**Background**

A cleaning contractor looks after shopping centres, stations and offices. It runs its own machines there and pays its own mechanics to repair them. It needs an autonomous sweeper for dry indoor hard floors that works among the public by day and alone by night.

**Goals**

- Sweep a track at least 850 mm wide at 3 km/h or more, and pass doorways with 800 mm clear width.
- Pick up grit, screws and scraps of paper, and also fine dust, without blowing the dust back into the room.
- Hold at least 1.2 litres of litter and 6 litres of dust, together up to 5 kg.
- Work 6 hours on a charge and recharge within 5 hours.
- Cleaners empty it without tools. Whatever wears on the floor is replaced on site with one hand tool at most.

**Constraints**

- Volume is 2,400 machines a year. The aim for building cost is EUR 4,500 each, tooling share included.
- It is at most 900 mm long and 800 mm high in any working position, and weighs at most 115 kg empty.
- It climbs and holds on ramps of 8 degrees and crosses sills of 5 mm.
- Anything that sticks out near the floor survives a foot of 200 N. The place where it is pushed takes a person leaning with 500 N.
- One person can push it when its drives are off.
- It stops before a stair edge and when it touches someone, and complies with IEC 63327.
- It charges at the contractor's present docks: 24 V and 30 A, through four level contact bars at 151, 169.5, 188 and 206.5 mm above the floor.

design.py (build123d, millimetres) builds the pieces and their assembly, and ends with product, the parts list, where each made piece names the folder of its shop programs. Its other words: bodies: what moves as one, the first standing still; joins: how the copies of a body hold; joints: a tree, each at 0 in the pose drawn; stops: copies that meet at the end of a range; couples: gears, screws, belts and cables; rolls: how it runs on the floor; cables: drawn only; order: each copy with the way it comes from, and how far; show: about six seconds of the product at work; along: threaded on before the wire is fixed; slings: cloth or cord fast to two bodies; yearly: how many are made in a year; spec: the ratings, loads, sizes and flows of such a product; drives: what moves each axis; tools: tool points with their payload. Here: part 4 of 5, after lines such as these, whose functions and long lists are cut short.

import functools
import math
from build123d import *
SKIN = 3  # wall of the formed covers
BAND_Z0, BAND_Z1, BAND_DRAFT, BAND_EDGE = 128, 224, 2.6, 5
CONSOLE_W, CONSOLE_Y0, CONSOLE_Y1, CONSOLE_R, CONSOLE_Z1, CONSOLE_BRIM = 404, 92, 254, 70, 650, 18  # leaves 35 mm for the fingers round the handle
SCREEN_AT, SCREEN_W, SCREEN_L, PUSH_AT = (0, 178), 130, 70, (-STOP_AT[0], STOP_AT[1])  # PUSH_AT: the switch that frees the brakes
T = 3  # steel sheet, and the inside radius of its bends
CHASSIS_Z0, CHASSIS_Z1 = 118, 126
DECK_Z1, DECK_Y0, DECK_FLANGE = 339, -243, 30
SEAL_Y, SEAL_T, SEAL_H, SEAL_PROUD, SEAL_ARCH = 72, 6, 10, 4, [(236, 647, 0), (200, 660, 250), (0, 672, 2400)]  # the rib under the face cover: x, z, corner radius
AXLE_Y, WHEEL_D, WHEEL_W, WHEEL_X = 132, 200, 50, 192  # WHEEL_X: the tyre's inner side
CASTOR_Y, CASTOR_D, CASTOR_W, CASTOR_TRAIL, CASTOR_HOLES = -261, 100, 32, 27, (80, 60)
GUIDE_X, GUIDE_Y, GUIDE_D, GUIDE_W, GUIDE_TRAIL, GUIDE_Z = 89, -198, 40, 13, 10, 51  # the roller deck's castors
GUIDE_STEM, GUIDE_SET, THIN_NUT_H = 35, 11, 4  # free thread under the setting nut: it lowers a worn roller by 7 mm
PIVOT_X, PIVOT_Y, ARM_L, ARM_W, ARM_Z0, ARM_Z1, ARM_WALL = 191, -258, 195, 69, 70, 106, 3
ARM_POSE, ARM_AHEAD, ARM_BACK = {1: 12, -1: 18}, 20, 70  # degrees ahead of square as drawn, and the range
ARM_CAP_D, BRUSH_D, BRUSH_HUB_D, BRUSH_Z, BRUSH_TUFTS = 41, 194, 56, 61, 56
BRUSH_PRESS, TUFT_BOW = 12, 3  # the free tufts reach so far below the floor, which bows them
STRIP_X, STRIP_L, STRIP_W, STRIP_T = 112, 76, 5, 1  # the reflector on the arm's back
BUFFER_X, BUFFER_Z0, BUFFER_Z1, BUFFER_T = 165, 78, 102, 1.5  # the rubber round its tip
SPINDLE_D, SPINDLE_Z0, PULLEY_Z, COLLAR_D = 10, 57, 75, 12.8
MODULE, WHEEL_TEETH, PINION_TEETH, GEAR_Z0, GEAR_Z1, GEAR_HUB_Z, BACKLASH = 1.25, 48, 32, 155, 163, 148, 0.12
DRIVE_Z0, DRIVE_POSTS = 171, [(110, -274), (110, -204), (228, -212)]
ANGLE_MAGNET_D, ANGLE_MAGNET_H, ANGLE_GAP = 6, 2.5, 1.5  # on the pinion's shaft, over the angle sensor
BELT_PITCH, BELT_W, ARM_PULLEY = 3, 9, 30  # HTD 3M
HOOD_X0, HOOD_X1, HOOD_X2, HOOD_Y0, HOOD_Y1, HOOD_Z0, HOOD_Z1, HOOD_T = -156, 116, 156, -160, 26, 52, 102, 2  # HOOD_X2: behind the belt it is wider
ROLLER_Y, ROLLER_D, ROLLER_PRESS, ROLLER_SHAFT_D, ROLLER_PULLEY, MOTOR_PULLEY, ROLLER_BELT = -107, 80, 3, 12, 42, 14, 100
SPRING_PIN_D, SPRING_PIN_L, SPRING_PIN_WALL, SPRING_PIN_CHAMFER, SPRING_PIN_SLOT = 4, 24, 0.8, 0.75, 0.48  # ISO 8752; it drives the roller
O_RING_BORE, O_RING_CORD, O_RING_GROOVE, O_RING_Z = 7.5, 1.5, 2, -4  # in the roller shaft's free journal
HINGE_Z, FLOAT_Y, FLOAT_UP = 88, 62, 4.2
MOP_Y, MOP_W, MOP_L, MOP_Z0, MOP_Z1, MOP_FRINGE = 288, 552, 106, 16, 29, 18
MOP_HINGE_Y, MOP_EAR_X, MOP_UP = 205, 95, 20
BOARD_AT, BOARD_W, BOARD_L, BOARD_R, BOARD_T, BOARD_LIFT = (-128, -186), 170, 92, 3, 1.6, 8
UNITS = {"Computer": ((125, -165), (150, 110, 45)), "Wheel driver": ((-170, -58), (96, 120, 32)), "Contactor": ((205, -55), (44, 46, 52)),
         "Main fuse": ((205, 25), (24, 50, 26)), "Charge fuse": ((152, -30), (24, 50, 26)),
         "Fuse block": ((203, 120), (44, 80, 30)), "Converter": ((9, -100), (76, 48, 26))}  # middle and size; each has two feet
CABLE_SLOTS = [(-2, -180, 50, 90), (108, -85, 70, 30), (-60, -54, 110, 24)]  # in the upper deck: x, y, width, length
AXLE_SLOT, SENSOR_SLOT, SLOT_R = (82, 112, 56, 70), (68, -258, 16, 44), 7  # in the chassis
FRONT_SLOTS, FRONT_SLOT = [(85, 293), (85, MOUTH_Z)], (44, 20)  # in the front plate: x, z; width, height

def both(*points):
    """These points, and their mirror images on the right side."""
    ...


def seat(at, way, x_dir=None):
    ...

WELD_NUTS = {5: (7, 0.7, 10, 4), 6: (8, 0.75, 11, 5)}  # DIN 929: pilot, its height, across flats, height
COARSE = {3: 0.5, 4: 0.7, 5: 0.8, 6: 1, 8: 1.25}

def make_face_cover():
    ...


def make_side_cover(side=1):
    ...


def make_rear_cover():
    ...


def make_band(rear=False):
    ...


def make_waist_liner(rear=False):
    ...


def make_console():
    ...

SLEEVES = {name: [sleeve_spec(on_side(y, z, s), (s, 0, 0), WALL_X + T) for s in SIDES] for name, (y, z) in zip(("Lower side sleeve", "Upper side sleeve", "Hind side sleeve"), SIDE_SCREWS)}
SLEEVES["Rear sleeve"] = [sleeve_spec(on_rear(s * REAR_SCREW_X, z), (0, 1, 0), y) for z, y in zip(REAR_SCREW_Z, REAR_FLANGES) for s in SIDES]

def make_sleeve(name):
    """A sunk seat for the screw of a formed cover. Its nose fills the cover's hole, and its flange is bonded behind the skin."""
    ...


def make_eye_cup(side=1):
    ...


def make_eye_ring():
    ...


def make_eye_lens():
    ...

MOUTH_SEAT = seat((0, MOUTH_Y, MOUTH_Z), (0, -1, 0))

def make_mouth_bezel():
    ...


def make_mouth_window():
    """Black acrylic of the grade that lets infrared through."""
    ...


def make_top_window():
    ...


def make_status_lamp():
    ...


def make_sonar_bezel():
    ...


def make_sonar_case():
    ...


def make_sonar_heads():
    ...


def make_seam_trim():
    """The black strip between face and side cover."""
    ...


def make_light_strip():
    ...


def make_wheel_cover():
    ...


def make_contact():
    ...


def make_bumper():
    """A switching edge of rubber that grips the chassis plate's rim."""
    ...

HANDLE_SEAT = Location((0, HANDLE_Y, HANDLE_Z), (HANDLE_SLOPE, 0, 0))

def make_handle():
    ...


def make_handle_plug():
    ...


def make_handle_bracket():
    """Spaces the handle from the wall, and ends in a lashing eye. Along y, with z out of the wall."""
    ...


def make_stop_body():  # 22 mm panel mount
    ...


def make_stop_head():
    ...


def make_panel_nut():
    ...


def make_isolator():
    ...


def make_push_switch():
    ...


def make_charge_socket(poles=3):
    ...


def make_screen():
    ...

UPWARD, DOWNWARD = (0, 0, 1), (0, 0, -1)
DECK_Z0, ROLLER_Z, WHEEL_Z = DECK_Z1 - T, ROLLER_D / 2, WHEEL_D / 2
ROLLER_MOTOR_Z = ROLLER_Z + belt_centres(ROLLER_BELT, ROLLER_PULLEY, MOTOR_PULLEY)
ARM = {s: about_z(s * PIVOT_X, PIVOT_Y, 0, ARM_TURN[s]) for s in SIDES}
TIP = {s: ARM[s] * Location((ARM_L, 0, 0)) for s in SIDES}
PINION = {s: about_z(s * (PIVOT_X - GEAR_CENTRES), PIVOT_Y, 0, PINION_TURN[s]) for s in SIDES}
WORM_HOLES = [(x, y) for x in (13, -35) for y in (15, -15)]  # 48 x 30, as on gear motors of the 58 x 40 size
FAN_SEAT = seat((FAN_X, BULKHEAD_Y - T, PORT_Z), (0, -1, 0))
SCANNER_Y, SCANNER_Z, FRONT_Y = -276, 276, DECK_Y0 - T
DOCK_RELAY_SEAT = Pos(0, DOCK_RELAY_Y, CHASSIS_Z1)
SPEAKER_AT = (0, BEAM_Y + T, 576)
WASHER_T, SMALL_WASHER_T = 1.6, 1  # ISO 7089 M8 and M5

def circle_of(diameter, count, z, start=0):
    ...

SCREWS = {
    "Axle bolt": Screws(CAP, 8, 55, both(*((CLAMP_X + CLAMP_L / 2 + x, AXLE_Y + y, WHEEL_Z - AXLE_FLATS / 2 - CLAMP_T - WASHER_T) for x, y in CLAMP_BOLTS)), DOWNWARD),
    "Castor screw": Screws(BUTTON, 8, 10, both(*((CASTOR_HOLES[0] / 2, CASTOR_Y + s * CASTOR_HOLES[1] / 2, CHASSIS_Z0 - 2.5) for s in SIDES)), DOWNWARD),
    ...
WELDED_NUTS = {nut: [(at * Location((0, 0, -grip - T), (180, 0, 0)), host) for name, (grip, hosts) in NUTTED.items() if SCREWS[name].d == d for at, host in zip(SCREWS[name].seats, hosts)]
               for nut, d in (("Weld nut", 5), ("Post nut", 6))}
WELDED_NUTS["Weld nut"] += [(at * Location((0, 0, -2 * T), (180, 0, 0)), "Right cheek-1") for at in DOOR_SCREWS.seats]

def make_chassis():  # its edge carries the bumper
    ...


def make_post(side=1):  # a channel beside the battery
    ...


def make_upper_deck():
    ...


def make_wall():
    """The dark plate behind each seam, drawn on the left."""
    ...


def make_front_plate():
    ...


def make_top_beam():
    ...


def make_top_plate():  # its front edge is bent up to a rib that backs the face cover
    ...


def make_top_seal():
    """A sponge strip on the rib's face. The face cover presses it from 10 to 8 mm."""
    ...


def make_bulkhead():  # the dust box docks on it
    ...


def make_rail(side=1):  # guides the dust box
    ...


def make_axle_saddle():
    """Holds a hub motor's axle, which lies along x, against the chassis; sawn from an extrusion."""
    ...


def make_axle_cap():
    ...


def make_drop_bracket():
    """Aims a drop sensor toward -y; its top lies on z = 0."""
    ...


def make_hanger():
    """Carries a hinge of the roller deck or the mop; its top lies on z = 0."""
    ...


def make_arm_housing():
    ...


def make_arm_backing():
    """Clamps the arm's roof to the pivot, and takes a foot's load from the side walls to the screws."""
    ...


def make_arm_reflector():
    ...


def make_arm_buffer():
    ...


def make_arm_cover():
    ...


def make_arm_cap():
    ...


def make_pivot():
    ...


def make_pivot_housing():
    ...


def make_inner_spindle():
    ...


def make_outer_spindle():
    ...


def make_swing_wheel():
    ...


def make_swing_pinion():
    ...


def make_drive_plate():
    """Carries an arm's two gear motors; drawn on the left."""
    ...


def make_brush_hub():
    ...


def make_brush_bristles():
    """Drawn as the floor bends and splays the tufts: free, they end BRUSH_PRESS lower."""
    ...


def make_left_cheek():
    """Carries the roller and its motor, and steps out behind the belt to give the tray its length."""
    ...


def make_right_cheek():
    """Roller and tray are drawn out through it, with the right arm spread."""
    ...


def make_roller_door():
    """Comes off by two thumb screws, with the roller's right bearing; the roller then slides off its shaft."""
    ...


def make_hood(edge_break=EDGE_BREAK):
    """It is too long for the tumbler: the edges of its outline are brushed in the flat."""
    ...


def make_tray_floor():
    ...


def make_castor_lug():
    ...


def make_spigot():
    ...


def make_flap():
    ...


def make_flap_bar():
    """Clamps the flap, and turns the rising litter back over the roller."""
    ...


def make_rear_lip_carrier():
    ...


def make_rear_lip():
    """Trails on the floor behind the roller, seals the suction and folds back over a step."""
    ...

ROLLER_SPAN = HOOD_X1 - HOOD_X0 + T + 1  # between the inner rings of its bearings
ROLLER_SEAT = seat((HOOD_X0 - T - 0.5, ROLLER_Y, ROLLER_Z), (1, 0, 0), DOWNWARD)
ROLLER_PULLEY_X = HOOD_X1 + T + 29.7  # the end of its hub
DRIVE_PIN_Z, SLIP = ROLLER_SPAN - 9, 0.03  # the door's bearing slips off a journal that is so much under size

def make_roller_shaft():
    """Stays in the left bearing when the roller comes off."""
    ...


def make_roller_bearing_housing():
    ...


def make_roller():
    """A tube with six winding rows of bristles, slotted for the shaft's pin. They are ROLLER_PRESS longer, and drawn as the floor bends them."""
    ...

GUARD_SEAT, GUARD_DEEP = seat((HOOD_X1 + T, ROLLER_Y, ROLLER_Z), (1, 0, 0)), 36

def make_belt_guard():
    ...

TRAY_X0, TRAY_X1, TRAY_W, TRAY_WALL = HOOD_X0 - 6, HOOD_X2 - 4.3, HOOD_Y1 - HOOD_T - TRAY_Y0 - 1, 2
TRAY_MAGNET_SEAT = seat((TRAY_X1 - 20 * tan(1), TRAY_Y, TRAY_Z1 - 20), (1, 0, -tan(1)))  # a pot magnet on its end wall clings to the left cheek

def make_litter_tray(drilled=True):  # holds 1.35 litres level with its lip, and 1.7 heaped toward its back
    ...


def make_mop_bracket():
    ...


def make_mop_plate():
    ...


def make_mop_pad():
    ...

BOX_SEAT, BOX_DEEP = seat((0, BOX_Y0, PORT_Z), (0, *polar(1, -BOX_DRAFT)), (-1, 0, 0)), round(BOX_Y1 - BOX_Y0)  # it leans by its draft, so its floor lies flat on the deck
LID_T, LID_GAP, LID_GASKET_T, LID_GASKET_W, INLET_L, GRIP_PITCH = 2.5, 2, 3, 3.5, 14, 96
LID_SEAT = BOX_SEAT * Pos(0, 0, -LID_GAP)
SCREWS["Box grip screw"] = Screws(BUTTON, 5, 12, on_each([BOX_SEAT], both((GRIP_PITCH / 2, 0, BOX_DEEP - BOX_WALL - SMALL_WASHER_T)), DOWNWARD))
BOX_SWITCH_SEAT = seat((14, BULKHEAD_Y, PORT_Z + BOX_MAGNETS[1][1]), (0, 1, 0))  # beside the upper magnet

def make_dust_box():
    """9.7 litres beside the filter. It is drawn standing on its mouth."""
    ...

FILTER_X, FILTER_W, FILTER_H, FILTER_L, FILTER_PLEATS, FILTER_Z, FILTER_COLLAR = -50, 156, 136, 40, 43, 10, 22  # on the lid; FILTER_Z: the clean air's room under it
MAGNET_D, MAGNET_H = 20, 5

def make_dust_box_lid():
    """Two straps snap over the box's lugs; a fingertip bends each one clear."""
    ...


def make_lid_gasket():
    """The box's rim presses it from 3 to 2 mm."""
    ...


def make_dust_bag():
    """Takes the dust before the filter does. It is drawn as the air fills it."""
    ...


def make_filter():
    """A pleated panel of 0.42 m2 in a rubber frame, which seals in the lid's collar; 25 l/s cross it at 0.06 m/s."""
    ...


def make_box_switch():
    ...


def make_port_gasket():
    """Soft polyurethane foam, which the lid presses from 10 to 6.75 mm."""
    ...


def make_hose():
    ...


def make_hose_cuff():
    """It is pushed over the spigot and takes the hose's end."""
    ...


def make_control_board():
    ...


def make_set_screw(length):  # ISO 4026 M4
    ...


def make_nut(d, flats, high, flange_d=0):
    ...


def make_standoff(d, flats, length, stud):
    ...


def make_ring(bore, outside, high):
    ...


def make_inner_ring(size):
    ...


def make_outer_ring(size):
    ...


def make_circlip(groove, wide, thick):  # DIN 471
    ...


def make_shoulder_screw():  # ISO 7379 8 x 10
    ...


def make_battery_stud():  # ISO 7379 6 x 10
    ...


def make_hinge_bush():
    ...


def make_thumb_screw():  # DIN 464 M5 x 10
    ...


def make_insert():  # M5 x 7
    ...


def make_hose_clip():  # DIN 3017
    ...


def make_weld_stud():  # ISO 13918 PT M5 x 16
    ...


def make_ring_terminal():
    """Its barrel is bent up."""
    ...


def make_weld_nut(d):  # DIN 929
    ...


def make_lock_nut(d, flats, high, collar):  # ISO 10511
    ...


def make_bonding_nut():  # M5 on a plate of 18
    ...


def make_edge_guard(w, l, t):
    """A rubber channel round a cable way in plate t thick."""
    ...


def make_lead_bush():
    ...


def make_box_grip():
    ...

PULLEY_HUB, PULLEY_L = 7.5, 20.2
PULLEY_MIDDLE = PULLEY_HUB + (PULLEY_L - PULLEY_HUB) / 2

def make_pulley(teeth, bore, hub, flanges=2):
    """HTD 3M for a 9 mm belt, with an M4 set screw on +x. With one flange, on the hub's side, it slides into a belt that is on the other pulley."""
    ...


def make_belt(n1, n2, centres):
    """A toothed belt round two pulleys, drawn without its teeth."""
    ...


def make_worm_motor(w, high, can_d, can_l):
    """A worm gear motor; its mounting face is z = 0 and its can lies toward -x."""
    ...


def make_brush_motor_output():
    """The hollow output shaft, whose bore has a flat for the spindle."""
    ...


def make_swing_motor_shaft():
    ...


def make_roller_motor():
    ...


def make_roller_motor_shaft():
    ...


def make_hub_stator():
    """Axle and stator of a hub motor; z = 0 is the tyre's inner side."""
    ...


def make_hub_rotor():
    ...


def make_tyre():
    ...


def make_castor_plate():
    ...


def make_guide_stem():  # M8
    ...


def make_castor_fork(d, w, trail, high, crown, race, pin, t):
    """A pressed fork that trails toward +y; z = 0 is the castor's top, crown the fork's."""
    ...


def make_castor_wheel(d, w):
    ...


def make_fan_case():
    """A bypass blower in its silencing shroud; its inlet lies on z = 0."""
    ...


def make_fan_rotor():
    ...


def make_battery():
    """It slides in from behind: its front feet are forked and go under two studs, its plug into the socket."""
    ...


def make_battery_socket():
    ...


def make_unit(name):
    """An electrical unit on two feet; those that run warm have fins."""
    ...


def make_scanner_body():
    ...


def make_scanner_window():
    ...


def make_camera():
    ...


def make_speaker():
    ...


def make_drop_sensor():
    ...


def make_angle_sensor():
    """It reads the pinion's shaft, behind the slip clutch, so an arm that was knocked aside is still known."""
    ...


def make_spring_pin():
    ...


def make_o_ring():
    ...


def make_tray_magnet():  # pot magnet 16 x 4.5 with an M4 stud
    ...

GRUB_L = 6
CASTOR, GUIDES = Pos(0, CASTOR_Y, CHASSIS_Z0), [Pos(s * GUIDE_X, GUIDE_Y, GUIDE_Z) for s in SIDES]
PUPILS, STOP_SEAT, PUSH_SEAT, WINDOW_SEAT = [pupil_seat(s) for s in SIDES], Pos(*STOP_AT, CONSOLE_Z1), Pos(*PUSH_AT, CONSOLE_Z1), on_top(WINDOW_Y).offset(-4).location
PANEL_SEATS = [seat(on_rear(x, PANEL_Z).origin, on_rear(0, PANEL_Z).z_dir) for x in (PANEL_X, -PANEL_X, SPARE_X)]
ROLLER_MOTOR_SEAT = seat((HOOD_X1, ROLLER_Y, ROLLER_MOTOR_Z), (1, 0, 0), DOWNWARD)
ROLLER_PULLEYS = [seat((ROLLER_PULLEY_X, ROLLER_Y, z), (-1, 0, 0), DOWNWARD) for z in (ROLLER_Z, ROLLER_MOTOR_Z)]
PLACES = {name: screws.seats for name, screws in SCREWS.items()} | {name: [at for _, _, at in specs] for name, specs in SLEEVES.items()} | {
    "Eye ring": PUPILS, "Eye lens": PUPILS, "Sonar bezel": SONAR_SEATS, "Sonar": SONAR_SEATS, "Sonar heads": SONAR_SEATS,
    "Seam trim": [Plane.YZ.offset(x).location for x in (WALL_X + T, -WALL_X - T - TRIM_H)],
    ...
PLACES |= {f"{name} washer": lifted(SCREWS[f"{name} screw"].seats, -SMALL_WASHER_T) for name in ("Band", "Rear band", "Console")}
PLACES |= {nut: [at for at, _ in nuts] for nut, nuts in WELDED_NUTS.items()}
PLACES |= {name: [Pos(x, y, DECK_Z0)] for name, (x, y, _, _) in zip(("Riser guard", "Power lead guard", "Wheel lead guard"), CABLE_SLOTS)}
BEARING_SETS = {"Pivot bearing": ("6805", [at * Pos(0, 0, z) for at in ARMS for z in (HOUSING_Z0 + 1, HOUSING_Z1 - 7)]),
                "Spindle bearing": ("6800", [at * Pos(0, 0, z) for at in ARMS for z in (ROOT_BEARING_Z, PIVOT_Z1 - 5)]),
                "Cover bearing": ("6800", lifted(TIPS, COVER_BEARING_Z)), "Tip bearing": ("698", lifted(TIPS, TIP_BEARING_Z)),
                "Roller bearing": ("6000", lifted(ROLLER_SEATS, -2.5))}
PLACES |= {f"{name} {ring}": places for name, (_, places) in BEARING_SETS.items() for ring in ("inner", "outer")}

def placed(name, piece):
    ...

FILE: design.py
if __name__ == "__main__":
    assembly = Compound(children=[
        make_chassis(),  # Chassis-1
        make_post(1),  # Left post-1
        make_post(-1),  # Right post-1
        make_upper_deck(),  # Upper deck-1
        *placed("Wall", make_wall()),  # Wall
        make_front_plate(),  # Front plate-1
        make_top_beam(),  # Top beam-1
        make_top_plate(),  # Top plate-1
        make_top_seal(),  # Top seal-1
        make_bulkhead(),  # Bulkhead-1
        make_rail(1),  # Left rail-1
        make_rail(-1),  # Right rail-1
        *placed("Weld nut", make_weld_nut(5)),  # Weld nut
        *placed("Post nut", make_weld_nut(6)),  # Post nut
        *placed("Axle lead guard", make_edge_guard(*AXLE_SLOT[2:], CHASSIS_Z1 - CHASSIS_Z0)),  # Axle lead guard
        *placed("Sensor lead guard", make_edge_guard(*SENSOR_SLOT[2:], CHASSIS_Z1 - CHASSIS_Z0)),  # Sensor lead guard
        *placed("Front lead guard", make_edge_guard(*FRONT_SLOT, T)),  # Front lead guard
        *placed("Riser guard", make_edge_guard(*CABLE_SLOTS[0][2:], T)),  # Riser guard
        *placed("Power lead guard", make_edge_guard(*CABLE_SLOTS[1][2:], T)),  # Power lead guard
        *placed("Wheel lead guard", make_edge_guard(*CABLE_SLOTS[2][2:], T)),  # Wheel lead guard
        *placed("Lead bush", make_lead_bush()),  # Lead bush
        *placed("Axle saddle", make_axle_saddle()),  # Axle saddle
        *placed("Axle cap", make_axle_cap()),  # Axle cap
        *placed("Axle washer", make_ring(8.4, 16, WASHER_T)),  # Axle washer
        *placed("Hanger", make_hanger()),  # Hanger
        *placed("Band pillar", make_standoff(5, 8, BAND_Z1 - SKIN - CHASSIS_Z1, 6)),  # Band pillar
        make_face_cover(),  # Face cover-1
        make_side_cover(1),  # Left side cover-1
        make_side_cover(-1),  # Right side cover-1
        make_rear_cover(),  # Rear cover-1
        make_band(),  # Band-1
        make_band(True),  # Rear band-1
        make_waist_liner(),  # Waist liner-1
        make_waist_liner(True),  # Rear liner-1
        *placed("Lap nut", make_bonding_nut()),  # Lap nut
        *placed("Band washer", make_ring(5.3, 10, SMALL_WASHER_T)),  # Band washer
        *placed("Rear band washer", make_ring(5.3, 10, SMALL_WASHER_T)),  # Rear band washer
        *placed("Console washer", make_ring(5.3, 10, SMALL_WASHER_T)),  # Console washer
        make_console(),  # Console-1
        *placed("Lower side sleeve", make_sleeve("Lower side sleeve")),  # Lower side sleeve
        *placed("Upper side sleeve", make_sleeve("Upper side sleeve")),  # Upper side sleeve
        *placed("Hind side sleeve", make_sleeve("Hind side sleeve")),  # Hind side sleeve
        *placed("Rear sleeve", make_sleeve("Rear sleeve")),  # Rear sleeve
        make_eye_cup(1),  # Left eye cup-1
        make_eye_cup(-1),  # Right eye cup-1
        *placed("Eye ring", make_eye_ring()),  # Eye ring
        *placed("Eye lens", make_eye_lens()),  # Eye lens
        MOUTH_SEAT * make_mouth_bezel(),  # Mouth bezel-1
        MOUTH_SEAT * make_mouth_window(),  # Mouth window-1
        WINDOW_SEAT * make_top_window(),  # Top window-1
        WINDOW_SEAT * make_status_lamp(),  # Status lamp-1
        *placed("Sonar bezel", make_sonar_bezel()),  # Sonar bezel
        *placed("Sonar", make_sonar_case()),  # Sonar
        *placed("Sonar heads", make_sonar_heads()),  # Sonar heads

        *placed("Seam trim", make_seam_trim()),  # Seam trim
        *placed("Light strip", make_light_strip()),  # Light strip
        *placed("Wheel cover", make_wheel_cover()),  # Wheel cover
        *placed("Contact", make_contact()),  # Contact
        *placed("Contact stud", make_weld_stud()),  # Contact stud
        *placed("Contact nut", make_nut(5, 8, 5, 11.8)),  # Contact nut
        *placed("Ring terminal", make_ring_terminal()),  # Ring terminal
        *placed("Terminal nut", make_nut(5, 8, 5, 11.8)),  # Terminal nut
        make_bumper(),  # Bumper-1
        HANDLE_SEAT * make_handle(),  # Handle-1
        *placed("Handle plug", make_handle_plug()),  # Handle plug
        *placed("Handle bracket", make_handle_bracket()),  # Handle bracket
        *placed("Handle nut", make_lock_nut(8, 13, 6.8, 9.2)),  # Handle nut
        STOP_SEAT * make_stop_body(),  # Stop button-1
        STOP_SEAT * make_stop_head(),  # Stop button head-1
        PUSH_SEAT * make_push_switch(),  # Push switch-1
        PANEL_SEATS[0] * make_isolator(),  # Isolator-1
        PANEL_SEATS[1] * make_charge_socket(),  # Charge socket-1
        PANEL_SEATS[2] * make_charge_socket(2),  # Brake socket-1
        *placed("Panel nut", make_panel_nut()),  # Panel nut
        Pos(*SCREEN_AT, CONSOLE_Z1) * make_screen(),  # Screen-1
        *placed("Hub stator", make_hub_stator()),  # Hub stator
        *placed("Hub rotor", make_hub_rotor()),  # Hub rotor
        *placed("Tyre", make_tyre()),  # Tyre
        CASTOR * make_castor_plate(),  # Castor plate-1
        CASTOR * make_castor_fork(CASTOR_D, CASTOR_W, CASTOR_TRAIL, CHASSIS_Z0, 13, 56, 10, 3),  # Castor fork-1
        seat((0, CASTOR_Y + CASTOR_TRAIL, CASTOR_D / 2), (1, 0, 0)) * make_castor_wheel(CASTOR_D, CASTOR_W),  # Castor wheel-1
        *placed("Arm housing", make_arm_housing()),  # Arm housing
        *placed("Arm cover", make_arm_cover()),  # Arm cover
        *placed("Arm cap", make_arm_cap()),  # Arm cap
        *placed("Arm backing", make_arm_backing()),  # Arm backing
        *placed("Arm reflector", make_arm_reflector()),  # Arm reflector
        *placed("Arm buffer", make_arm_buffer()),  # Arm buffer
        *placed("Pivot", make_pivot()),  # Pivot
        *placed("Pivot housing", make_pivot_housing()),  # Pivot housing
        *placed("Pivot bearing inner", make_inner_ring("6805")),  # Pivot bearing inner
        *placed("Pivot bearing outer", make_outer_ring("6805")),  # Pivot bearing outer
        *placed("Pivot circlip", make_circlip(23.9, 3, 1.2)),  # Pivot circlip
        *placed("Swing wheel", make_swing_wheel()),  # Swing wheel
        *placed("Wheel set screw", make_set_screw(GRUB_L)),  # Wheel set screw
        *placed("Swing pinion", make_swing_pinion()),  # Swing pinion
        *placed("Pinion set screw", make_set_screw(GRUB_L)),  # Pinion set screw
        *placed("Swing motor", make_worm_motor(40, 36, 31, 62)),  # Swing motor
        *placed("Swing motor shaft", make_swing_motor_shaft()),  # Swing motor shaft
        *placed("Angle magnet", make_ring(0, ANGLE_MAGNET_D, ANGLE_MAGNET_H)),  # Angle magnet
        *placed("Angle sensor", make_angle_sensor()),  # Angle sensor
        *placed("Brush motor", make_worm_motor(42, 40, 38, 70)),  # Brush motor
        *placed("Brush motor output", make_brush_motor_output()),  # Brush motor output
        *placed("Drive plate", make_drive_plate()),  # Drive plate
        *placed("Drive post", make_standoff(5, 8, DRIVE_Z0 - CHASSIS_Z1, 6)),  # Drive post
        *placed("Inner spindle", make_inner_spindle()),  # Inner spindle
        *placed("Outer spindle", make_outer_spindle()),  # Outer spindle
        *placed("Spindle bearing inner", make_inner_ring("6800")),  # Spindle bearing inner
        *placed("Spindle bearing outer", make_outer_ring("6800")),  # Spindle bearing outer
        *placed("Spindle circlip", make_circlip(9.6, 1.8, 1)),  # Spindle circlip
        *placed("Cover bearing inner", make_inner_ring("6800")),  # Cover bearing inner
        *placed("Cover bearing outer", make_outer_ring("6800")),  # Cover bearing outer
        *placed("Tip bearing inner", make_inner_ring("698")),  # Tip bearing inner
        *placed("Tip bearing outer", make_outer_ring("698")),  # Tip bearing outer
        *placed("Arm pulley", make_pulley(ARM_PULLEY, SPINDLE_D, 22)),  # Arm pulley
        *placed("Tip pulley", make_pulley(ARM_PULLEY, SPINDLE_D, 22, 1)),  # Tip pulley
        *placed("Pulley set screw", make_set_screw(GRUB_L)),  # Pulley set screw
        *placed("Arm belt", make_belt(ARM_PULLEY, ARM_PULLEY, ARM_L)),  # Arm belt
        *placed("Brush hub", make_brush_hub()),  # Brush hub
        *placed("Brush bristles", make_brush_bristles()),  # Brush bristles
        make_hood(),  # Hood-1
        make_left_cheek(),  # Left cheek-1
        make_right_cheek(),  # Right cheek-1
        make_roller_door(),  # Roller door-1
        *placed("Roller door screw", make_thumb_screw()),  # Roller door screw
        make_tray_floor(),  # Tray floor-1
        *placed("Castor lug", make_castor_lug()),  # Castor lug
        *placed("Spigot", make_spigot()),  # Spigot
        make_flap(),  # Flap-1
        make_flap_bar(),  # Flap bar-1
        make_rear_lip_carrier(),  # Rear lip carrier-1
        make_rear_lip(),  # Rear lip-1
        *placed("Deck castor stem", make_guide_stem()),  # Deck castor stem
        *placed("Deck castor fork", make_castor_fork(GUIDE_D, GUIDE_W, GUIDE_TRAIL, GUIDE_Z, 7, 24, 6, 2)),  # Deck castor fork
        *placed("Deck castor wheel", make_castor_wheel(GUIDE_D, GUIDE_W)),  # Deck castor wheel
        *placed("Deck castor nut", make_nut(8, 13, 6.8)),  # Deck castor nut
        *placed("Deck setting nut", make_nut(8, 13, THIN_NUT_H)),  # Deck setting nut
        ROLLER_SEAT * make_roller(),  # Roller-1
        ROLLER_SEAT * make_roller_shaft(),  # Roller shaft-1
        ROLLER_SEAT * seat((SPRING_PIN_L / 2, 0, DRIVE_PIN_Z), (1, 0, 0), UPWARD) * make_spring_pin(),  # Roller drive pin-1
        ROLLER_SEAT * Pos(0, 0, O_RING_Z) * make_o_ring(),  # Journal O-ring-1
        *placed("Roller bearing housing", make_roller_bearing_housing()),  # Roller bearing housing
        *placed("Roller bearing inner", make_inner_ring("6000")),  # Roller bearing inner
        *placed("Roller bearing outer", make_outer_ring("6000")),  # Roller bearing outer
        ROLLER_PULLEYS[0] * make_pulley(ROLLER_PULLEY, 10, 24, 1),  # Roller pulley-1
        ROLLER_PULLEYS[1] * make_pulley(MOTOR_PULLEY, 6, 17),  # Motor pulley-1
        *placed("Roller pulley set screw", make_set_screw(GRUB_L)),  # Roller pulley set screw
        seat((ROLLER_PULLEY_X - PULLEY_MIDDLE, ROLLER_Y, ROLLER_Z), (1, 0, 0), UPWARD) * make_belt(ROLLER_PULLEY, MOTOR_PULLEY, ROLLER_MOTOR_Z - ROLLER_Z),  # Roller belt-1
        ROLLER_MOTOR_SEAT * make_roller_motor(),  # Roller motor-1
        ROLLER_MOTOR_SEAT * make_roller_motor_shaft(),  # Roller motor shaft-1
        GUARD_SEAT * make_belt_guard(),  # Belt guard-1
        *placed("Hinge screw", make_shoulder_screw()),  # Hinge screw
        *placed("Hinge bush", make_hinge_bush()),  # Hinge bush
        make_litter_tray(),  # Litter tray-1
        *placed("Tray magnet", make_tray_magnet()),  # Tray magnet
        *placed("Tray washer", make_ring(4.3, 9, 0.8)),  # Tray washer
        *placed("Tray nut", make_lock_nut(4, 7, 3.2, 5)),  # Tray nut
        make_mop_bracket(),  # Mop bracket-1
        Pos(0, MOP_Y) * make_mop_plate(),  # Mop plate-1
        Pos(0, MOP_Y) * make_mop_pad(),  # Mop pad-1
        *placed("Mop insert", make_insert()),  # Mop insert
        *placed("Mop screw", make_thumb_screw()),  # Mop screw
        make_hose(),  # Hose-1
        *placed("Hose cuff", make_hose_cuff()),  # Hose cuff
        *placed("Hose clip", make_hose_clip()),  # Hose clip
        BOX_SEAT * make_dust_box(),  # Dust box-1
        BOX_SEAT * Pos(0, 0, BOX_DEEP) * make_box_grip(),  # Box grip-1
        *placed("Sealing washer", make_ring(5.1, 10, SMALL_WASHER_T)),  # Sealing washer
        LID_SEAT * make_dust_box_lid(),  # Dust box lid-1
        LID_SEAT * make_lid_gasket(),  # Lid gasket-1
        LID_SEAT * make_dust_bag(),  # Dust bag-1
        LID_SEAT * make_filter(),  # Filter-1
        *placed("Box magnet", make_ring(0, MAGNET_D, MAGNET_H)),  # Box magnet
        *placed("Port gasket", make_port_gasket()),  # Port gasket
        BOX_SWITCH_SEAT * make_box_switch(),  # Box switch-1
        FAN_SEAT * make_fan_case(),  # Fan-1
        FAN_SEAT * make_fan_rotor(),  # Fan rotor-1
        make_battery(),  # Battery-1
        make_battery_socket(),  # Battery socket-1
        *placed("Battery stud", make_battery_stud()),  # Battery stud
        Pos(*BOARD_AT, DECK_Z1 + BOARD_LIFT) * make_control_board(),  # Control board-1
        *placed("Board standoff", make_standoff(3, 5.5, BOARD_LIFT, 6)),  # Board standoff
        Pos(*UNITS["Computer"][0], DECK_Z1) * make_unit("Computer"),  # Computer-1
        Pos(*UNITS["Wheel driver"][0], DECK_Z1) * make_unit("Wheel driver"),  # Wheel driver-1
        Pos(*UNITS["Contactor"][0], DECK_Z1) * make_unit("Contactor"),  # Contactor-1
        Pos(*UNITS["Main fuse"][0], DECK_Z1) * make_unit("Main fuse"),  # Main fuse-1
        Pos(*UNITS["Charge fuse"][0], DECK_Z1) * make_unit("Charge fuse"),  # Charge fuse-1
        DOCK_RELAY_SEAT * make_unit("Contactor"),  # Dock relay-1
        Pos(*UNITS["Fuse block"][0], DECK_Z1) * make_unit("Fuse block"),  # Fuse block-1
        Pos(*UNITS["Converter"][0], DECK_Z1) * make_unit("Converter"),  # Converter-1
        make_scanner_body(),  # Laser scanner-1
        Pos(0, SCANNER_Y, SCANNER_Z) * make_scanner_window(),  # Laser scanner window-1
        make_camera(),  # Depth camera-1
        seat(SPEAKER_AT, (0, 1, 0)) * make_speaker(),  # Speaker-1
        *placed("Drop bracket", make_drop_bracket()),  # Drop bracket
        *placed("Drop sensor", make_drop_sensor()),  # Drop sensor
        *SCREWS["Axle bolt"].placed(),  # Axle bolt
        *SCREWS["Castor screw"].placed(),  # Castor screw
        *SCREWS["Hanger screw"].placed(),  # Hanger screw
        *SCREWS["Drop sensor screw"].placed(),  # Drop sensor screw
        *SCREWS["Drop bracket screw"].placed(),  # Drop bracket screw
        *SCREWS["Angle sensor screw"].placed(),  # Angle sensor screw
        *SCREWS["Dock relay screw"].placed(),  # Dock relay screw
        *SCREWS["Pivot housing screw"].placed(),  # Pivot housing screw
        *SCREWS["Arm screw"].placed(),  # Arm screw
        *SCREWS["Arm cover screw"].placed(),  # Arm cover screw
        *SCREWS["Brush screw"].placed(),  # Brush screw
        *SCREWS["Gear motor screw"].placed(),  # Gear motor screw
        *SCREWS["Drive plate screw"].placed(),  # Drive plate screw
        *SCREWS["Roller bearing screw"].placed(),  # Roller bearing screw
        *SCREWS["Roller motor screw"].placed(),  # Roller motor screw
        *SCREWS["Belt guard screw"].placed(),  # Belt guard screw
        *SCREWS["Flap screw"].placed(),  # Flap screw
        *SCREWS["Rear lip screw"].placed(),  # Rear lip screw
        *SCREWS["Post screw"].placed(),  # Post screw
        *SCREWS["Battery screw"].placed(),  # Battery screw
        *SCREWS["Band screw"].placed(),  # Band screw
        *SCREWS["Rear band screw"].placed(),  # Rear band screw
        *SCREWS["Socket screw"].placed(),  # Socket screw
        *SCREWS["Box grip screw"].placed(),  # Box grip screw
        *SCREWS["Deck screw"].placed(),  # Deck screw
        *SCREWS["Wall screw"].placed(),  # Wall screw
        *SCREWS["Front plate screw"].placed(),  # Front plate screw
        *SCREWS["Scanner screw"].placed(),  # Scanner screw
        *SCREWS["Camera screw"].placed(),  # Camera screw
        *SCREWS["Speaker screw"].placed(),  # Speaker screw
        *SCREWS["Bulkhead screw"].placed(),  # Bulkhead screw
        *SCREWS["Fan screw"].placed(),  # Fan screw
        *SCREWS["Rail screw"].placed(),  # Rail screw
        *SCREWS["Unit screw"].placed(),  # Unit screw
        *SCREWS["Board screw"].placed(),  # Board screw
        *SCREWS["Console screw"].placed(),  # Console screw
        *SCREWS["Handle bolt"].placed(),  # Handle bolt
        *SCREWS["Cover screw"].placed(),  # Cover screw
    ])


# ======================================================================== The product
def every(*names):
    """All copies of these pieces; a name that ends in a number is one copy already."""
    return [copy for name in names for copy in ([name] if name[-1].isdigit() else [f"{name}-{k + 1}" for k in range(len(PLACES.get(name, [0])))])]


def on_its_side(side, *names):
    """The copies on the left (1) or on the right (-1)."""
    return [copy for name in names for half in [len(PLACES[name]) // 2] for copy in (every(name)[:half] if side > 0 else every(name)[half:])]


def nuts_on(host):
    return [copy for nut, nuts in WELDED_NUTS.items() for copy, (_, sheet) in zip(every(nut), nuts) if sheet == host]


def made(material, finish, *names):
    return {name: {"folder": name.lower().replace(" ", "_"), "material": material, "finish": finish} for name in names}


def bought(what, finish, material, grams, *threads, **more):
    return {"bought": what, "finish": finish, "material": material, "grams": grams, **({"threads": list(threads)} if threads else {}), **more}


def thread(d, start, end, male=False, pitch=None):
    return {"male": male, "d": d, "pitch": pitch or COARSE[d], "from": list(start), "to": list(end)}


def axial(d, z0, z1, male=False, pitch=None, at=(0, 0)):
    return thread(d, (*at, z0), (*at, z1), male, pitch)


def standoff(d, flats, length):
    return bought(f"male-female hexagon standoff M{d} x {length} + 6, {flats} across flats, steel", "zinc steel", "steel", round(0.0065 * flats ** 2 * length, 1),
                  axial(d, 0, -6, True), axial(d, length, length - min(length - 2, 14)))


def pulley(teeth, bore, hub, grams, flanges="two flanges"):
    return bought(f"timing pulley HTD 3M, {teeth} teeth, 9 mm belt, bore {bore}, {flanges}", "aluminium", "aluminium 6061", grams, thread(4, (bore / 2, 0, PULLEY_HUB / 2), (hub / 2, 0, PULLEY_HUB / 2)))


def belt(teeth, grams):
    return bought(f"timing belt HTD 3M, 9 wide, endless, {teeth * BELT_PITCH} long, {teeth} teeth", "black rubber", "rubber", grams, flexible=True)


def screwed_into(name):
    return [thread(SCREWS[name].d, at.position - Vector(0, T, 0), at.position - Vector(0, 10, 0)) for at in SCREWS[name].seats]


WHITE, DARK, BLACK, PAINT = "#f4f4f4 plastic", "#38393b plastic", "#111112 plastic", "#303133 paint"
HUB_MOTOR = "hub servo motor 24 V 250 W, 200 x 50 solid tyre, 12 N m, 25 N m peak, with encoder, and a spring brake of 15 N m"
BRUSH_GEAR_MOTOR = "worm gear motor 24 V 30 W, 120 rpm, 1.5 N m, hollow output shaft"
SWING_GEAR_MOTOR = "worm gear motor 24 V 8 W, 10 rpm, 3.5 N m, with 3.3 V encoder and slip clutch"
ROLLER_MOTOR, BLOWER = "DC motor 24 V 100 W, 2400 rpm, 0.4 N m", "brushless vacuum motor 24 V 250 W with bypass fan and built-in driver"
BIG_CASTOR, SMALL_CASTOR = "swivel castor, top plate 100 x 82, 100 x 32 polyurethane, 150 kg", f"stem castor M8 x {GUIDE_STEM}, stem of class 8.8, {GUIDE_D} x {GUIDE_W} polyurethane, 25 kg"
STOP_BUTTON, SIDE_BRUSH = "emergency stop button 22 mm, 38 mm head, twist release, 2 NC", f"side brush, nylon tufts {BRUSH_Z + BRUSH_PRESS} mm high when free, {BRUSH_D} mm on the floor, 10 mm bore with flat"
SONAR, SCANNER = "twin ultrasonic range sensor 5 V, RS-485", "2D laser scanner 12 V 5 W, 25 m, class 1"
REAR_LIP, CONTACTOR = "door seal strip, EPDM lip in an aluminium carrier, cut to length", "DC contactor 100 A, coil 12 V"
BEARING_GRAMS = {"6805": 22, "6800": 5, "698": 7, "6000": 19}
ON_ABS = ("Band screw", "Rear band screw", "Console screw", "Cover screw", "Belt guard screw", "Speaker screw", "Drop sensor screw", "Angle sensor screw", "Box grip screw")  # thread lock would crack it
LOCKS = {name: "" if screws.standard == "TAPPING" or name == "Handle bolt" else " with nylon locking patch" if name in ON_ABS else " with thread lock" for name, screws in SCREWS.items()}
GUARDS = [name for name in PLACES if name.endswith(" guard")]
WORM_THREADS = [axial(4, 0, -7, at=p) for p in WORM_HOLES]
PIECES = (
    made("mild steel S235", PAINT, "Chassis", "Left post", "Right post", "Upper deck", "Wall", "Front plate", "Top beam", "Top plate", "Bulkhead", "Left rail", "Right rail", "Drive plate",
         "Hood", "Left cheek", "Right cheek", "Roller door", "Tray floor", "Castor lug", "Spigot", "Flap bar", "Mop bracket", "Handle", "Handle bracket", "Drop bracket")
    | made("mild steel S235", "zinc steel", "Axle cap", "Arm backing")
    | made("ABS", WHITE, "Face cover", "Left side cover", "Right side cover", "Rear cover", "Band", "Rear band", "Sonar bezel", *SLEEVES)
    | made("ABS", DARK, "Waist liner", "Rear liner", "Console", "Wheel cover", "Left eye cup", "Right eye cup", "Mouth bezel", "Belt guard", "Dust box", "Dust box lid") | made("PP", DARK, "Litter tray")
    | made("PA6-GF30", DARK, "Arm housing", "Arm cover") | made("ABS", "#c8703a plastic", "Arm cap") | made("ABS", "#d8d8d8 plastic", "Mop plate")
    | made("acrylic", BLACK, "Eye lens", "Mouth window") | made("acrylic", "#5f9468 plastic", "Top window") | made("brass C260", "gold", "Contact")
    | made("aluminium 6063-T6", "aluminium", "Axle saddle", "Hanger") | made("aluminium 6061-T6", "black anodised aluminium", "Pivot housing", "Roller bearing housing", "Pivot")
    | made("stainless steel 303", "stainless steel", "Inner spindle", "Outer spindle", "Roller shaft") | made("steel C45", "blackened steel", "Swing wheel", "Swing pinion")
    | made("rubber NR", "#a3161c rubber", "Flap") | made("foam", "black foam", "Port gasket", "Lid gasket") | made("FR4", "green plastic", "Control board")
    | {name: {"bought": screws.bought + LOCKS[name]} | ({"finish": "blackened steel"} if name == "Cover screw" else {}) for name, screws in SCREWS.items()}
    | {f"{name} {ring}": bought(f"sealed deep groove ball bearing {size}-2RS", "steel", "bearing steel 100Cr6", round(share * BEARING_GRAMS[size], 1))
       for name, (size, _) in BEARING_SETS.items() for ring, share in (("inner", 0.3), ("outer", 0.7))}
    | {name: {"bought": f"ISO4026 M4x{GRUB_L} with thread lock"} for name in PLACES if name.endswith("set screw")}
    | {f"{name} washer": {"bought": "ISO7089 M5"} for name in ("Band", "Rear band", "Console")}
    | {name: bought(f"hexagon weld nut M{d}, DIN 929", PAINT, "steel", grams, axial(d, -WELD_NUTS[d][1], WELD_NUTS[d][3])) for name, d, grams in (("Weld nut", 5, 2), ("Post nut", 6, 3))}
    | {name: bought(f"grommet strip, cut to length ({name.lower()})", "black rubber", "rubber EPDM", 3) for name in GUARDS}
    | {"Lead bush": bought("flanged cable bush for a 5.5 mm hole", "black rubber", "rubber EPDM", 0.2), "Top seal": bought(f"self-adhesive sponge strip {SEAL_T} x {SEAL_H}", "black foam", "EPDM foam", 12),
       "Lap nut": bought("bonding nut M5 on an 18 mm plate", "zinc steel", "steel", 3, axial(5, 0, 6)), "Tray washer": {"bought": "ISO7089 M4"}, "Tray nut": {"bought": "ISO10511 M4"},
       "Sealing washer": bought("bonded sealing washer M5", "zinc steel", "steel", 0.5), "Ring terminal": bought("ring terminal M5, 6 mm2, bent 90 degrees", "tin", "copper", 3),
       "Box grip": bought(f"bow handle, {GRIP_PITCH} mm centres, M5 brass inserts", DARK, "PA6", 25, *(axial(5, 0, 11, at=p) for p in both((GRIP_PITCH / 2, 0)))),
       "Battery stud": bought("shoulder screw 6 x 10, M5, ISO 7379, 12.9, with thread lock", "blackened steel", "alloy steel 12.9", 6, axial(5, -2, -9.5, True)),
       "Battery socket": bought("floating drawer connector, 4 poles of 60 A and 4 for signals", BLACK, "PBT-GF30", 110, *(axial(4, DECK_Z0, DECK_Z0 - 10, at=tuple(at.position)[:2]) for at in SCREWS["Socket screw"].seats)),
       "Fuse block": bought("blade fuse block, 4 ways of 40, 20, 15 and 7.5 A, two feeds and a negative bus, with cover", BLACK, "PA6", 140),
       "Axle washer": {"bought": "ISO7089 M8"}, "Handle nut": {"bought": "ISO7040 M8"}, "Deck castor nut": bought("hexagon nut M8, uncoated, for welding", PAINT, "steel", 5, axial(8, 0, 6.8)),
       "Deck setting nut": {"bought": "ISO4035 M8", "finish": "blackened steel"}, "Mop insert": {"bought": "INSERT M5x7"},
       "Box magnet": {"bought": f"MAGNET {MAGNET_D}x{MAGNET_H}"}, "Tray magnet": bought("pot magnet 16 x 4.5 with M4 stud, 60 N", "nickel", "steel", 7, axial(4, 0, -9, True)),
       "Band pillar": standoff(5, 8, BAND_Z1 - SKIN - CHASSIS_Z1), "Drive post": standoff(5, 8, DRIVE_Z0 - CHASSIS_Z1), "Board standoff": standoff(3, 5.5, BOARD_LIFT),
       "Hinge screw": bought("shoulder screw 8 x 10, M6, ISO 7379, 12.9, with thread lock", "blackened steel", "alloy steel 12.9", 11, axial(6, -2.6, -11, True)),
       "Hinge bush": bought("flanged plain bush 8 x 10 x 9.5, flange 15, plastic", DARK, "filled pa6 with solid lubricant", 0.5),
       **{name: bought("knurled thumb screw M5 x 10, with collar, head 20 x 11.5", "stainless steel", "stainless steel", 15, axial(5, 0, -10, True)) for name in ("Mop screw", "Roller door screw")},
       "Roller drive pin": bought(f"slotted spring pin ISO 8752 {SPRING_PIN_D} x {SPRING_PIN_L}, heavy duty, 11.24 kN", "oiled spring steel", "spring steel", 1.411),
       "Journal O-ring": {"bought": f"ORING {O_RING_BORE}x{O_RING_CORD}"},
       "Rear lip carrier": bought(REAR_LIP, "black anodised aluminium", "aluminium", 46), "Rear lip": bought(REAR_LIP, "black rubber", "rubber EPDM", 9),
       "Arm reflector": bought(f"self-adhesive amber reflector {STRIP_L} x {STRIP_W}", "#c8703a plastic", "acrylic", 0.5),
       "Arm buffer": bought(f"self-adhesive rubber strip {BUFFER_Z1 - BUFFER_Z0} x {BUFFER_T}", "#38393b rubber", "rubber EPDM", 7),
       "Contact stud": bought("weld stud M5 x 16, ISO 13918 PT, brass", "brass", "brass", 3, axial(5, 2, 16, True)),
       **{name: bought("serrated flange nut M5, class 8, zinc plated, DIN 6923", "zinc steel", "steel, class 8", 2, axial(5, 0, 5)) for name in ("Contact nut", "Terminal nut")},
       "Panel nut": bought("panel nut M22 x 1", BLACK, "PA6", 2, axial(22, -SKIN, -SKIN - 5, pitch=1)),
       "Pivot circlip": bought("retaining clip DIN 471 for a 25 mm shaft", "blackened spring steel", "spring steel", 1.8, flexible=True),
       "Spindle circlip": bought("retaining clip DIN 471 for a 10 mm shaft", "blackened spring steel", "spring steel", 0.4, flexible=True),
       "Handle plug": bought("ribbed tube plug 32 x 2", DARK, "TPE", 6), "Hose clip": bought("worm drive hose clip DIN 3017, 40 to 60", "stainless steel", "stainless steel", 20),
       "Hose": bought("suction hose, 44 mm bore, wire reinforced", "grey plastic", "TPU", 170, flexible=True), "Hose cuff": bought("hose cuff 44 mm", "black rubber", "rubber EPDM", 18),
       "Arm pulley": pulley(ARM_PULLEY, SPINDLE_D, 22, 24), "Tip pulley": pulley(ARM_PULLEY, SPINDLE_D, 22, 23, "one flange"),
       "Roller pulley": pulley(ROLLER_PULLEY, 10, 24, 45, "one flange"), "Motor pulley": pulley(MOTOR_PULLEY, 6, 17, 8),
       "Arm belt": belt(2 * ARM_L // BELT_PITCH + ARM_PULLEY, 10), "Roller belt": belt(ROLLER_BELT, 6),
       "Hub stator": bought(HUB_MOTOR, "steel", "steel", 2900), "Hub rotor": bought(HUB_MOTOR, PAINT, "aluminium", 1700), "Tyre": bought(HUB_MOTOR, "#2c2c2d rubber", "rubber", 650),
       "Castor plate": bought(BIG_CASTOR, PAINT, "steel", 240), "Castor fork": bought(BIG_CASTOR, PAINT, "steel", 300), "Castor wheel": bought(BIG_CASTOR, DARK, "polyurethane", 260),
       "Deck castor stem": bought(SMALL_CASTOR, PAINT, "steel", 20, axial(8, 0, GUIDE_STEM, True)), "Deck castor fork": bought(SMALL_CASTOR, PAINT, "steel", 35),
       "Deck castor wheel": bought(SMALL_CASTOR, DARK, "polyurethane", 19),
       "Brush motor": bought(BRUSH_GEAR_MOTOR, "zinc steel", "steel", 520, *WORM_THREADS), "Brush motor output": bought(BRUSH_GEAR_MOTOR, "steel", "steel", 15),
       "Swing motor": bought(SWING_GEAR_MOTOR, "zinc steel", "steel", 360, *WORM_THREADS), "Swing motor shaft": bought(SWING_GEAR_MOTOR, "steel", "steel", 35),
       "Roller motor": bought(ROLLER_MOTOR, PAINT, "steel", 1250, *(axial(4, 0, -8, at=p[:2]) for p in circle_of(38, 4, 0, 45))), "Roller motor shaft": bought(ROLLER_MOTOR, "steel", "steel", 13),
       "Fan": bought(BLOWER, BLACK, "PBT-GF30", 1000), "Fan rotor": bought(BLOWER, "aluminium", "aluminium", 150),
       "Brush hub": bought(SIDE_BRUSH, DARK, "PP", 18), "Brush bristles": bought(SIDE_BRUSH, "#d6d6d6 plastic", "nylon bristle", 20),
       "Roller": bought(f"roller brush {ROLLER_D + 2 * ROLLER_PRESS} x {ROLLER_SPAN - 3}, nylon bristles, {ROLLER_SHAFT_D} mm bore with a driving slot", "#a3161c plastic", "nylon bristle", 360),
       "Mop pad": bought("fringed dust mop pad 55 cm, on self-adhesive hook-and-loop tape", "#e4e4e4 fabric", "microfibre fabric", 160),
       "Filter": bought(f"pleated panel filter {FILTER_W} x {FILTER_H} x {FILTER_L}, H13, 0.42 m2", "white paper", "paper and rubber", 160),
       "Dust bag": bought("fleece dust bag, class M, 7 litres, with self-closing rubber collar", "white fabric", "fleece fabric and rubber", 60),
       "Bumper": bought("safety switching edge, EPDM, normally closed", "#2e2f30 rubber", "rubber EPDM", 420),
       "Seam trim": bought("self-adhesive sponge rubber strip 6 x 15", "#1c1c1d rubber", "rubber EPDM", 25),
       "Light strip": bought("self-adhesive LED strip in a PVC jacket, 3 x 3, 12 V 3 W, blue", "#1616b8 plastic", "PVC", 6), "Eye ring": bought("LED ring light 12 V 1 W, 41 mm", "#1fc4c8 plastic", "PC", 5),
       "Status lamp": bought("LED light bar 12 V 2 W", "white plastic", "PC", 22), "Screen": bought("touch screen 5.5 inch, 12 V 4 W, with adhesive gasket", BLACK, "glass", 210),
       "Sonar": bought(SONAR, "#77787a plastic", "ABS", 22), "Sonar heads": bought(SONAR, WHITE, "aluminium", 6),
       "Laser scanner": bought(SCANNER, DARK, "aluminium", 130, *screwed_into("Scanner screw")), "Laser scanner window": bought(SCANNER, DARK, "PC", 40),
       "Depth camera": bought("infrared depth camera, USB 5 V 3.5 W", BLACK, "aluminium", 75, *screwed_into("Camera screw")),
       "Speaker": bought("boxed loudspeaker 8 ohm 3 W", BLACK, "ABS", 55), "Drop sensor": bought("time-of-flight drop sensor 5 V, 1 m, 10 ms, switching output", BLACK, "ABS", 5),
       "Angle sensor": bought("absolute magnetic angle sensor 3.3 V, 12 bit, analogue output", BLACK, "ABS", 9), "Box switch": bought("flat reed switch, self-adhesive", BLACK, "ABS", 3),
       "Angle magnet": bought(f"diametrically magnetised magnet {ANGLE_MAGNET_D} x {ANGLE_MAGNET_H}", "nickel", "NdFeB", 0.5),
       "Push switch": bought("push button 22 mm, spring return, 1 NO and 1 NC", BLACK, "PA6", 45, axial(22, 0, -13, True, 1)),
       "Stop button": bought(STOP_BUTTON, DARK, "PA6", 45, axial(22, 0, -13, True, 1)), "Stop button head": bought(STOP_BUTTON, "#a3161c plastic", "PA6", 15),
       "Isolator": bought("battery isolator switch 48 V 60 A, 22 mm", BLACK, "PA6", 60, axial(22, 0, -14, True, 1)),
       "Charge socket": bought("charging socket, 3 poles, 30 A, 22 mm", BLACK, "PA6", 35, axial(22, 0, -14, True, 1)),
       "Brake socket": bought("supply socket, 2 poles, 10 A, 22 mm", BLACK, "PA6", 35, axial(22, 0, -14, True, 1)),
       "Battery": bought("lithium NMC battery 24 V 140 Ah with BMS, protection and thermistors", "#2a4f8f paint", "steel", 24500),
       "Computer": bought("fanless navigation computer 12 V 25 W with wireless link and inertial unit", "black anodised aluminium", "aluminium", 950),
       "Wheel driver": bought("dual servo driver 24 V, 2 x 15 A, 30 A peak, CAN, brake outputs with their own supply, release and forward-enable inputs", "black anodised aluminium", "aluminium", 430),
       "Contactor": bought(CONTACTOR, BLACK, "PA6", 190), "Dock relay": bought(CONTACTOR, BLACK, "PA6", 190),
       "Main fuse": bought("MIDI fuse 60 A in its holder", BLACK, "PA6", 45), "Charge fuse": bought("MIDI fuse 40 A in its holder", BLACK, "PA6", 45),
       "Converter": bought("DC-DC converter 24 V to 12 V 6 A", "aluminium", "aluminium", 160)})

HAND = {1: "left", -1: "right"}
BODIES, JOINTS, COUPLES, DRIVES = {"frame": ["Chassis-1"]}, [], [], []


def joint(name, on, at, axis, copies, kind="hinge", **more):
    """A body, and the joint of the same name that moves it."""
    BODIES[name] = copies
    JOINTS.append({"name": name, "type": kind, "on": on, "moves": name, "at": list(at), "axis": list(axis), **more})


def drive(name, by, rated, peak, speed, **more):
    DRIVES.append({"joint": name, "by": by, "rated": rated, "peak": peak, "speed": speed, **more})


joint("castor", "frame", CASTOR.position, UPWARD, ["Castor fork-1"])

joint("castor wheel", "castor", (0, CASTOR_Y + CASTOR_TRAIL, CASTOR_D / 2), (1, 0, 0), ["Castor wheel-1"])
# Roller deck and mop also hang lower than drawn, over a dip or when the robot is lifted; their ranges begin on the level floor
joint("deck", "frame", (0, FLOAT_Y, HINGE_Z), (-1, 0, 0),
      every("Hood", "Left cheek", "Right cheek", "Tray floor", "Castor lug", "Spigot-1", "Hose cuff-1", "Hose clip-1", "Flap", "Flap bar", "Flap screw", "Rear lip", "Rear lip carrier", "Rear lip screw",
            "Deck castor stem", "Deck castor nut", "Deck setting nut", "Roller door", "Roller door screw", *nuts_on("Right cheek-1"), "Roller bearing housing", "Roller bearing outer", "Roller bearing screw",
            "Roller motor", "Roller motor screw", "Belt guard", "Belt guard screw", "Roller belt", "Hinge bush-1", "Hinge bush-2"), range=[0, FLOAT_UP], holds_by="load")
joint("roller", "deck", (0, ROLLER_Y, ROLLER_Z), (-1, 0, 0), every("Roller", "Roller shaft", "Roller drive pin", "Journal O-ring", "Roller bearing inner", "Roller pulley", "Roller pulley set screw-1"))
joint("roller motor", "deck", (0, ROLLER_Y, ROLLER_MOTOR_Z), (-1, 0, 0), every("Roller motor shaft", "Motor pulley", "Roller pulley set screw-2"))
COUPLES.append({"follows": "roller motor", "drive": "roller", "between": ["Motor pulley-1", "Roller pulley-1"], "belt": "Roller belt-1"})
drive("roller", ["Roller motor-1", "Roller motor shaft-1"], 1.1, 3, 4800)
joint("tray", "deck", TRAY_MAGNET_SEAT.position, (-1, 0, 0), every("Litter tray", "Tray magnet", "Tray washer", "Tray nut"), "slide", range=[0, HOOD_X2 - TRAY_X0], comes_out=True)
joint("mop", "frame", (0, MOP_HINGE_Y, HINGE_Z), (1, 0, 0), every("Mop bracket", "Mop plate", "Mop pad", "Mop insert", "Mop screw", "Hinge bush-3", "Hinge bush-4"), range=[0, MOP_UP], holds_by="load")
joint("dust box", "frame", BOX_SEAT.position, (0, 1, 0), every("Dust box", "Box grip", "Box grip screw", "Sealing washer", "Dust box lid", "Lid gasket", "Dust bag", "Filter", "Box magnet"),
      "slide", range=[0, BOX_DEEP + 15], comes_out=True)
joint("fan", "frame", FAN_SEAT.position, (0, 1, 0), ["Fan rotor-1"])
drive("fan", ["Fan-1", "Fan rotor-1"], 0.12, 0.2, 102000)
joint("stop", "frame", STOP_SEAT.position, DOWNWARD, ["Stop button head-1"], "slide", range=[0, 5], holds_by=["Stop button head-1", "Stop button-1"])
for s, hand in HAND.items():
    own = functools.partial(on_its_side, s)
    (inner_hub, outer_hub), (inner_tufts, outer_tufts), (inner_screw, outer_screw) = own("Brush hub"), own("Brush bristles"), own("Brush screw")
    (inner_pulley, outer_pulley), (inner_grub, outer_grub) = own("Arm pulley", "Tip pulley"), own("Pulley set screw")
    joint(f"{hand} wheel", "frame", (s * WHEEL_X, AXLE_Y, WHEEL_Z), (1, 0, 0), own("Hub rotor", "Tyre"))
    drive(f"{hand} wheel", own("Hub stator", "Hub rotor"), 12, 25, 575, brake=True)
    joint(f"{hand} deck castor", "deck", (s * GUIDE_X, GUIDE_Y, GUIDE_Z), UPWARD, own("Deck castor fork"))
    joint(f"{hand} deck wheel", f"{hand} deck castor", (s * GUIDE_X, GUIDE_Y + GUIDE_TRAIL, GUIDE_D / 2), (1, 0, 0), own("Deck castor wheel"))
    # The arm's range is the controller's, which reads it from the angle sensor
    joint(f"{hand} arm", "frame", ARM[s].position, (0, 0, s),
          own("Arm housing", "Arm cover", "Arm cap", "Arm backing", "Arm reflector", "Arm buffer", "Arm screw", "Arm cover screw", "Pivot", "Pivot bearing inner", "Pivot circlip", "Swing wheel", "Wheel set screw",
              "Spindle bearing outer", "Cover bearing outer", "Tip bearing outer", "Arm belt"), range=[ARM_POSE[s] - ARM_AHEAD, ARM_POSE[s] + ARM_BACK])
    joint(f"{hand} pinion", "frame", PINION[s].position, (0, 0, s), own("Swing pinion", "Pinion set screw", "Swing motor shaft", "Angle magnet"))
    COUPLES.append({"follows": f"{hand} pinion", "drive": f"{hand} arm", "ratio": -WHEEL_TEETH / PINION_TEETH, "between": own("Swing pinion", "Swing wheel")})
    drive(f"{hand} arm", own("Swing motor", "Swing motor shaft"), 4.7, 7, 40)
    joint(f"{hand} inner brush", f"{hand} arm", ARM[s].position, (0, 0, -s),
          own("Inner spindle", "Spindle bearing inner", "Spindle circlip", "Brush motor output") + [inner_hub, inner_tufts, inner_screw, inner_pulley, inner_grub])
    joint(f"{hand} outer brush", f"{hand} arm", TIP[s].position, (0, 0, -s),
          own("Outer spindle", "Cover bearing inner", "Tip bearing inner") + [outer_hub, outer_tufts, outer_screw, outer_pulley, outer_grub])
    COUPLES.append({"follows": f"{hand} outer brush", "drive": f"{hand} inner brush", "between": [outer_pulley, inner_pulley], "belt": own("Arm belt")[0]})
    drive(f"{hand} inner brush", own("Brush motor", "Brush motor output"), 1.5, 3, 720, **{"with": f"{hand} arm"})


def joined(kind, names, hosts):
    """Each copy with its host; several copies in a row may share one."""
    copies, hosts = every(*names), every(*hosts)
    return [[copy, hosts[k * len(hosts) // len(copies)], kind] for k, copy in enumerate(copies)]


SIDE_COVERS, EYE_CUPS = ["Left side cover", "Right side cover"], ["Left eye cup", "Right eye cup"]
JOINS = [join for kind, names, hosts in [
    ("glue", [*EYE_CUPS, "Mouth bezel", "Top window"], ["Face cover"]), ("glue", ["Sonar bezel"], ["Face cover", *SIDE_COVERS, "Rear cover"]),
    *(("glue", [f"{which} side sleeve"], SIDE_COVERS) for which in ("Lower", "Upper", "Hind")), ("glue", ["Rear sleeve"], ["Rear cover"]),
    ("glue", ["Eye ring"], EYE_CUPS), ("glue", ["Eye lens"], EYE_CUPS), ("glue", ["Mouth window"], ["Mouth bezel"]), ("glue", ["Status lamp"], ["Top window"]),
    ("glue", ["Sonar"], ["Sonar bezel"]), ("glue", ["Seam trim"], ["Wall"]), ("glue", ["Light strip"], ["Seam trim"]), ("glue", ["Wheel cover"], ["Band"]), ("glue", ["Screen"], ["Console"]), ("glue", ["Bumper"], ["Chassis"]),
    *(("glue", [name], ["Arm housing"]) for name in ("Arm cap", "Arm reflector", "Arm buffer")), ("glue", ["Angle magnet"], ["Swing motor shaft"]), ("press", ["Roller drive pin"], ["Roller shaft"]),
    ("glue", ["Port gasket", "Box switch"], ["Bulkhead"]), ("glue", ["Lid gasket"], ["Dust box lid"]), ("glue", ["Lap nut"], ["Band"]), ("glue", ["Top seal"], ["Top plate"]),
    ("glue", ["Mop pad"], ["Mop plate"]),  # only the hook tape is stuck on: the pad clings to it, and peels off for washing
    ("press", ["Mop insert"], ["Mop plate"]),
    ("weld", ["Contact stud"], ["Contact"]), ("weld", ["Deck castor nut"], ["Castor lug"]), ("weld", ["Left cheek", "Right cheek", "Tray floor", "Castor lug", "Spigot-1"], ["Hood"]),
    ("weld", ["Left cheek", "Right cheek"], ["Tray floor"]), ("weld", ["Spigot-2"], ["Bulkhead"]),
    ("press", ["Handle plug"], ["Handle"]), ("snap", ["Dust box"], ["Dust box lid"]), ("press", ["Filter", "Dust bag"], ["Dust box lid"]),
    ("press", ["Lead bush"], ["Wall"]), ("snap", GUARDS, ["Chassis"] * 4 + ["Front plate"] * 2 + ["Upper deck"] * 3),
    ("glue", ["Box magnet"], ["Dust box lid"]), ("press", ["Hinge bush"], ["Left cheek", "Right cheek", "Mop bracket", "Mop bracket"]),
    *(("glue" if host.startswith("Arm") else "press", [f"{bearing} {ring}"], [host]) for bearing, hosts in (
        ("Pivot bearing", ("Pivot", "Pivot housing")), ("Spindle bearing", ("Inner spindle", "Pivot")), ("Cover bearing", ("Outer spindle", "Arm cover")),
        ("Tip bearing", ("Outer spindle", "Arm housing"))) for ring, host in zip(("inner", "outer"), hosts)),
    ("press", ["Roller bearing inner-1"], ["Roller shaft"]), ("press", ["Roller bearing inner-2"], ["Journal O-ring"]), ("press", ["Roller bearing outer"], ["Roller bearing housing"]),
    ("crimp", ["Rear lip"], ["Rear lip carrier"]), ("clamp", ["Hose clip"], ["Hose cuff"]), ("press", ["Hose cuff"], ["Spigot"]), ("press", ["Hose cuff"], ["Hose"])] for join in joined(kind, names, hosts)]
JOINS += [[copy, host, "weld"] for nut, nuts in WELDED_NUTS.items() for copy, (_, host) in zip(every(nut), nuts)]

LEFT, RIGHT, AHEAD, BEHIND, INTO_BOX = (1, 0, 0), (-1, 0, 0), (0, -1, 0), (0, 1, 0), Plane(BOX_SEAT).z_dir
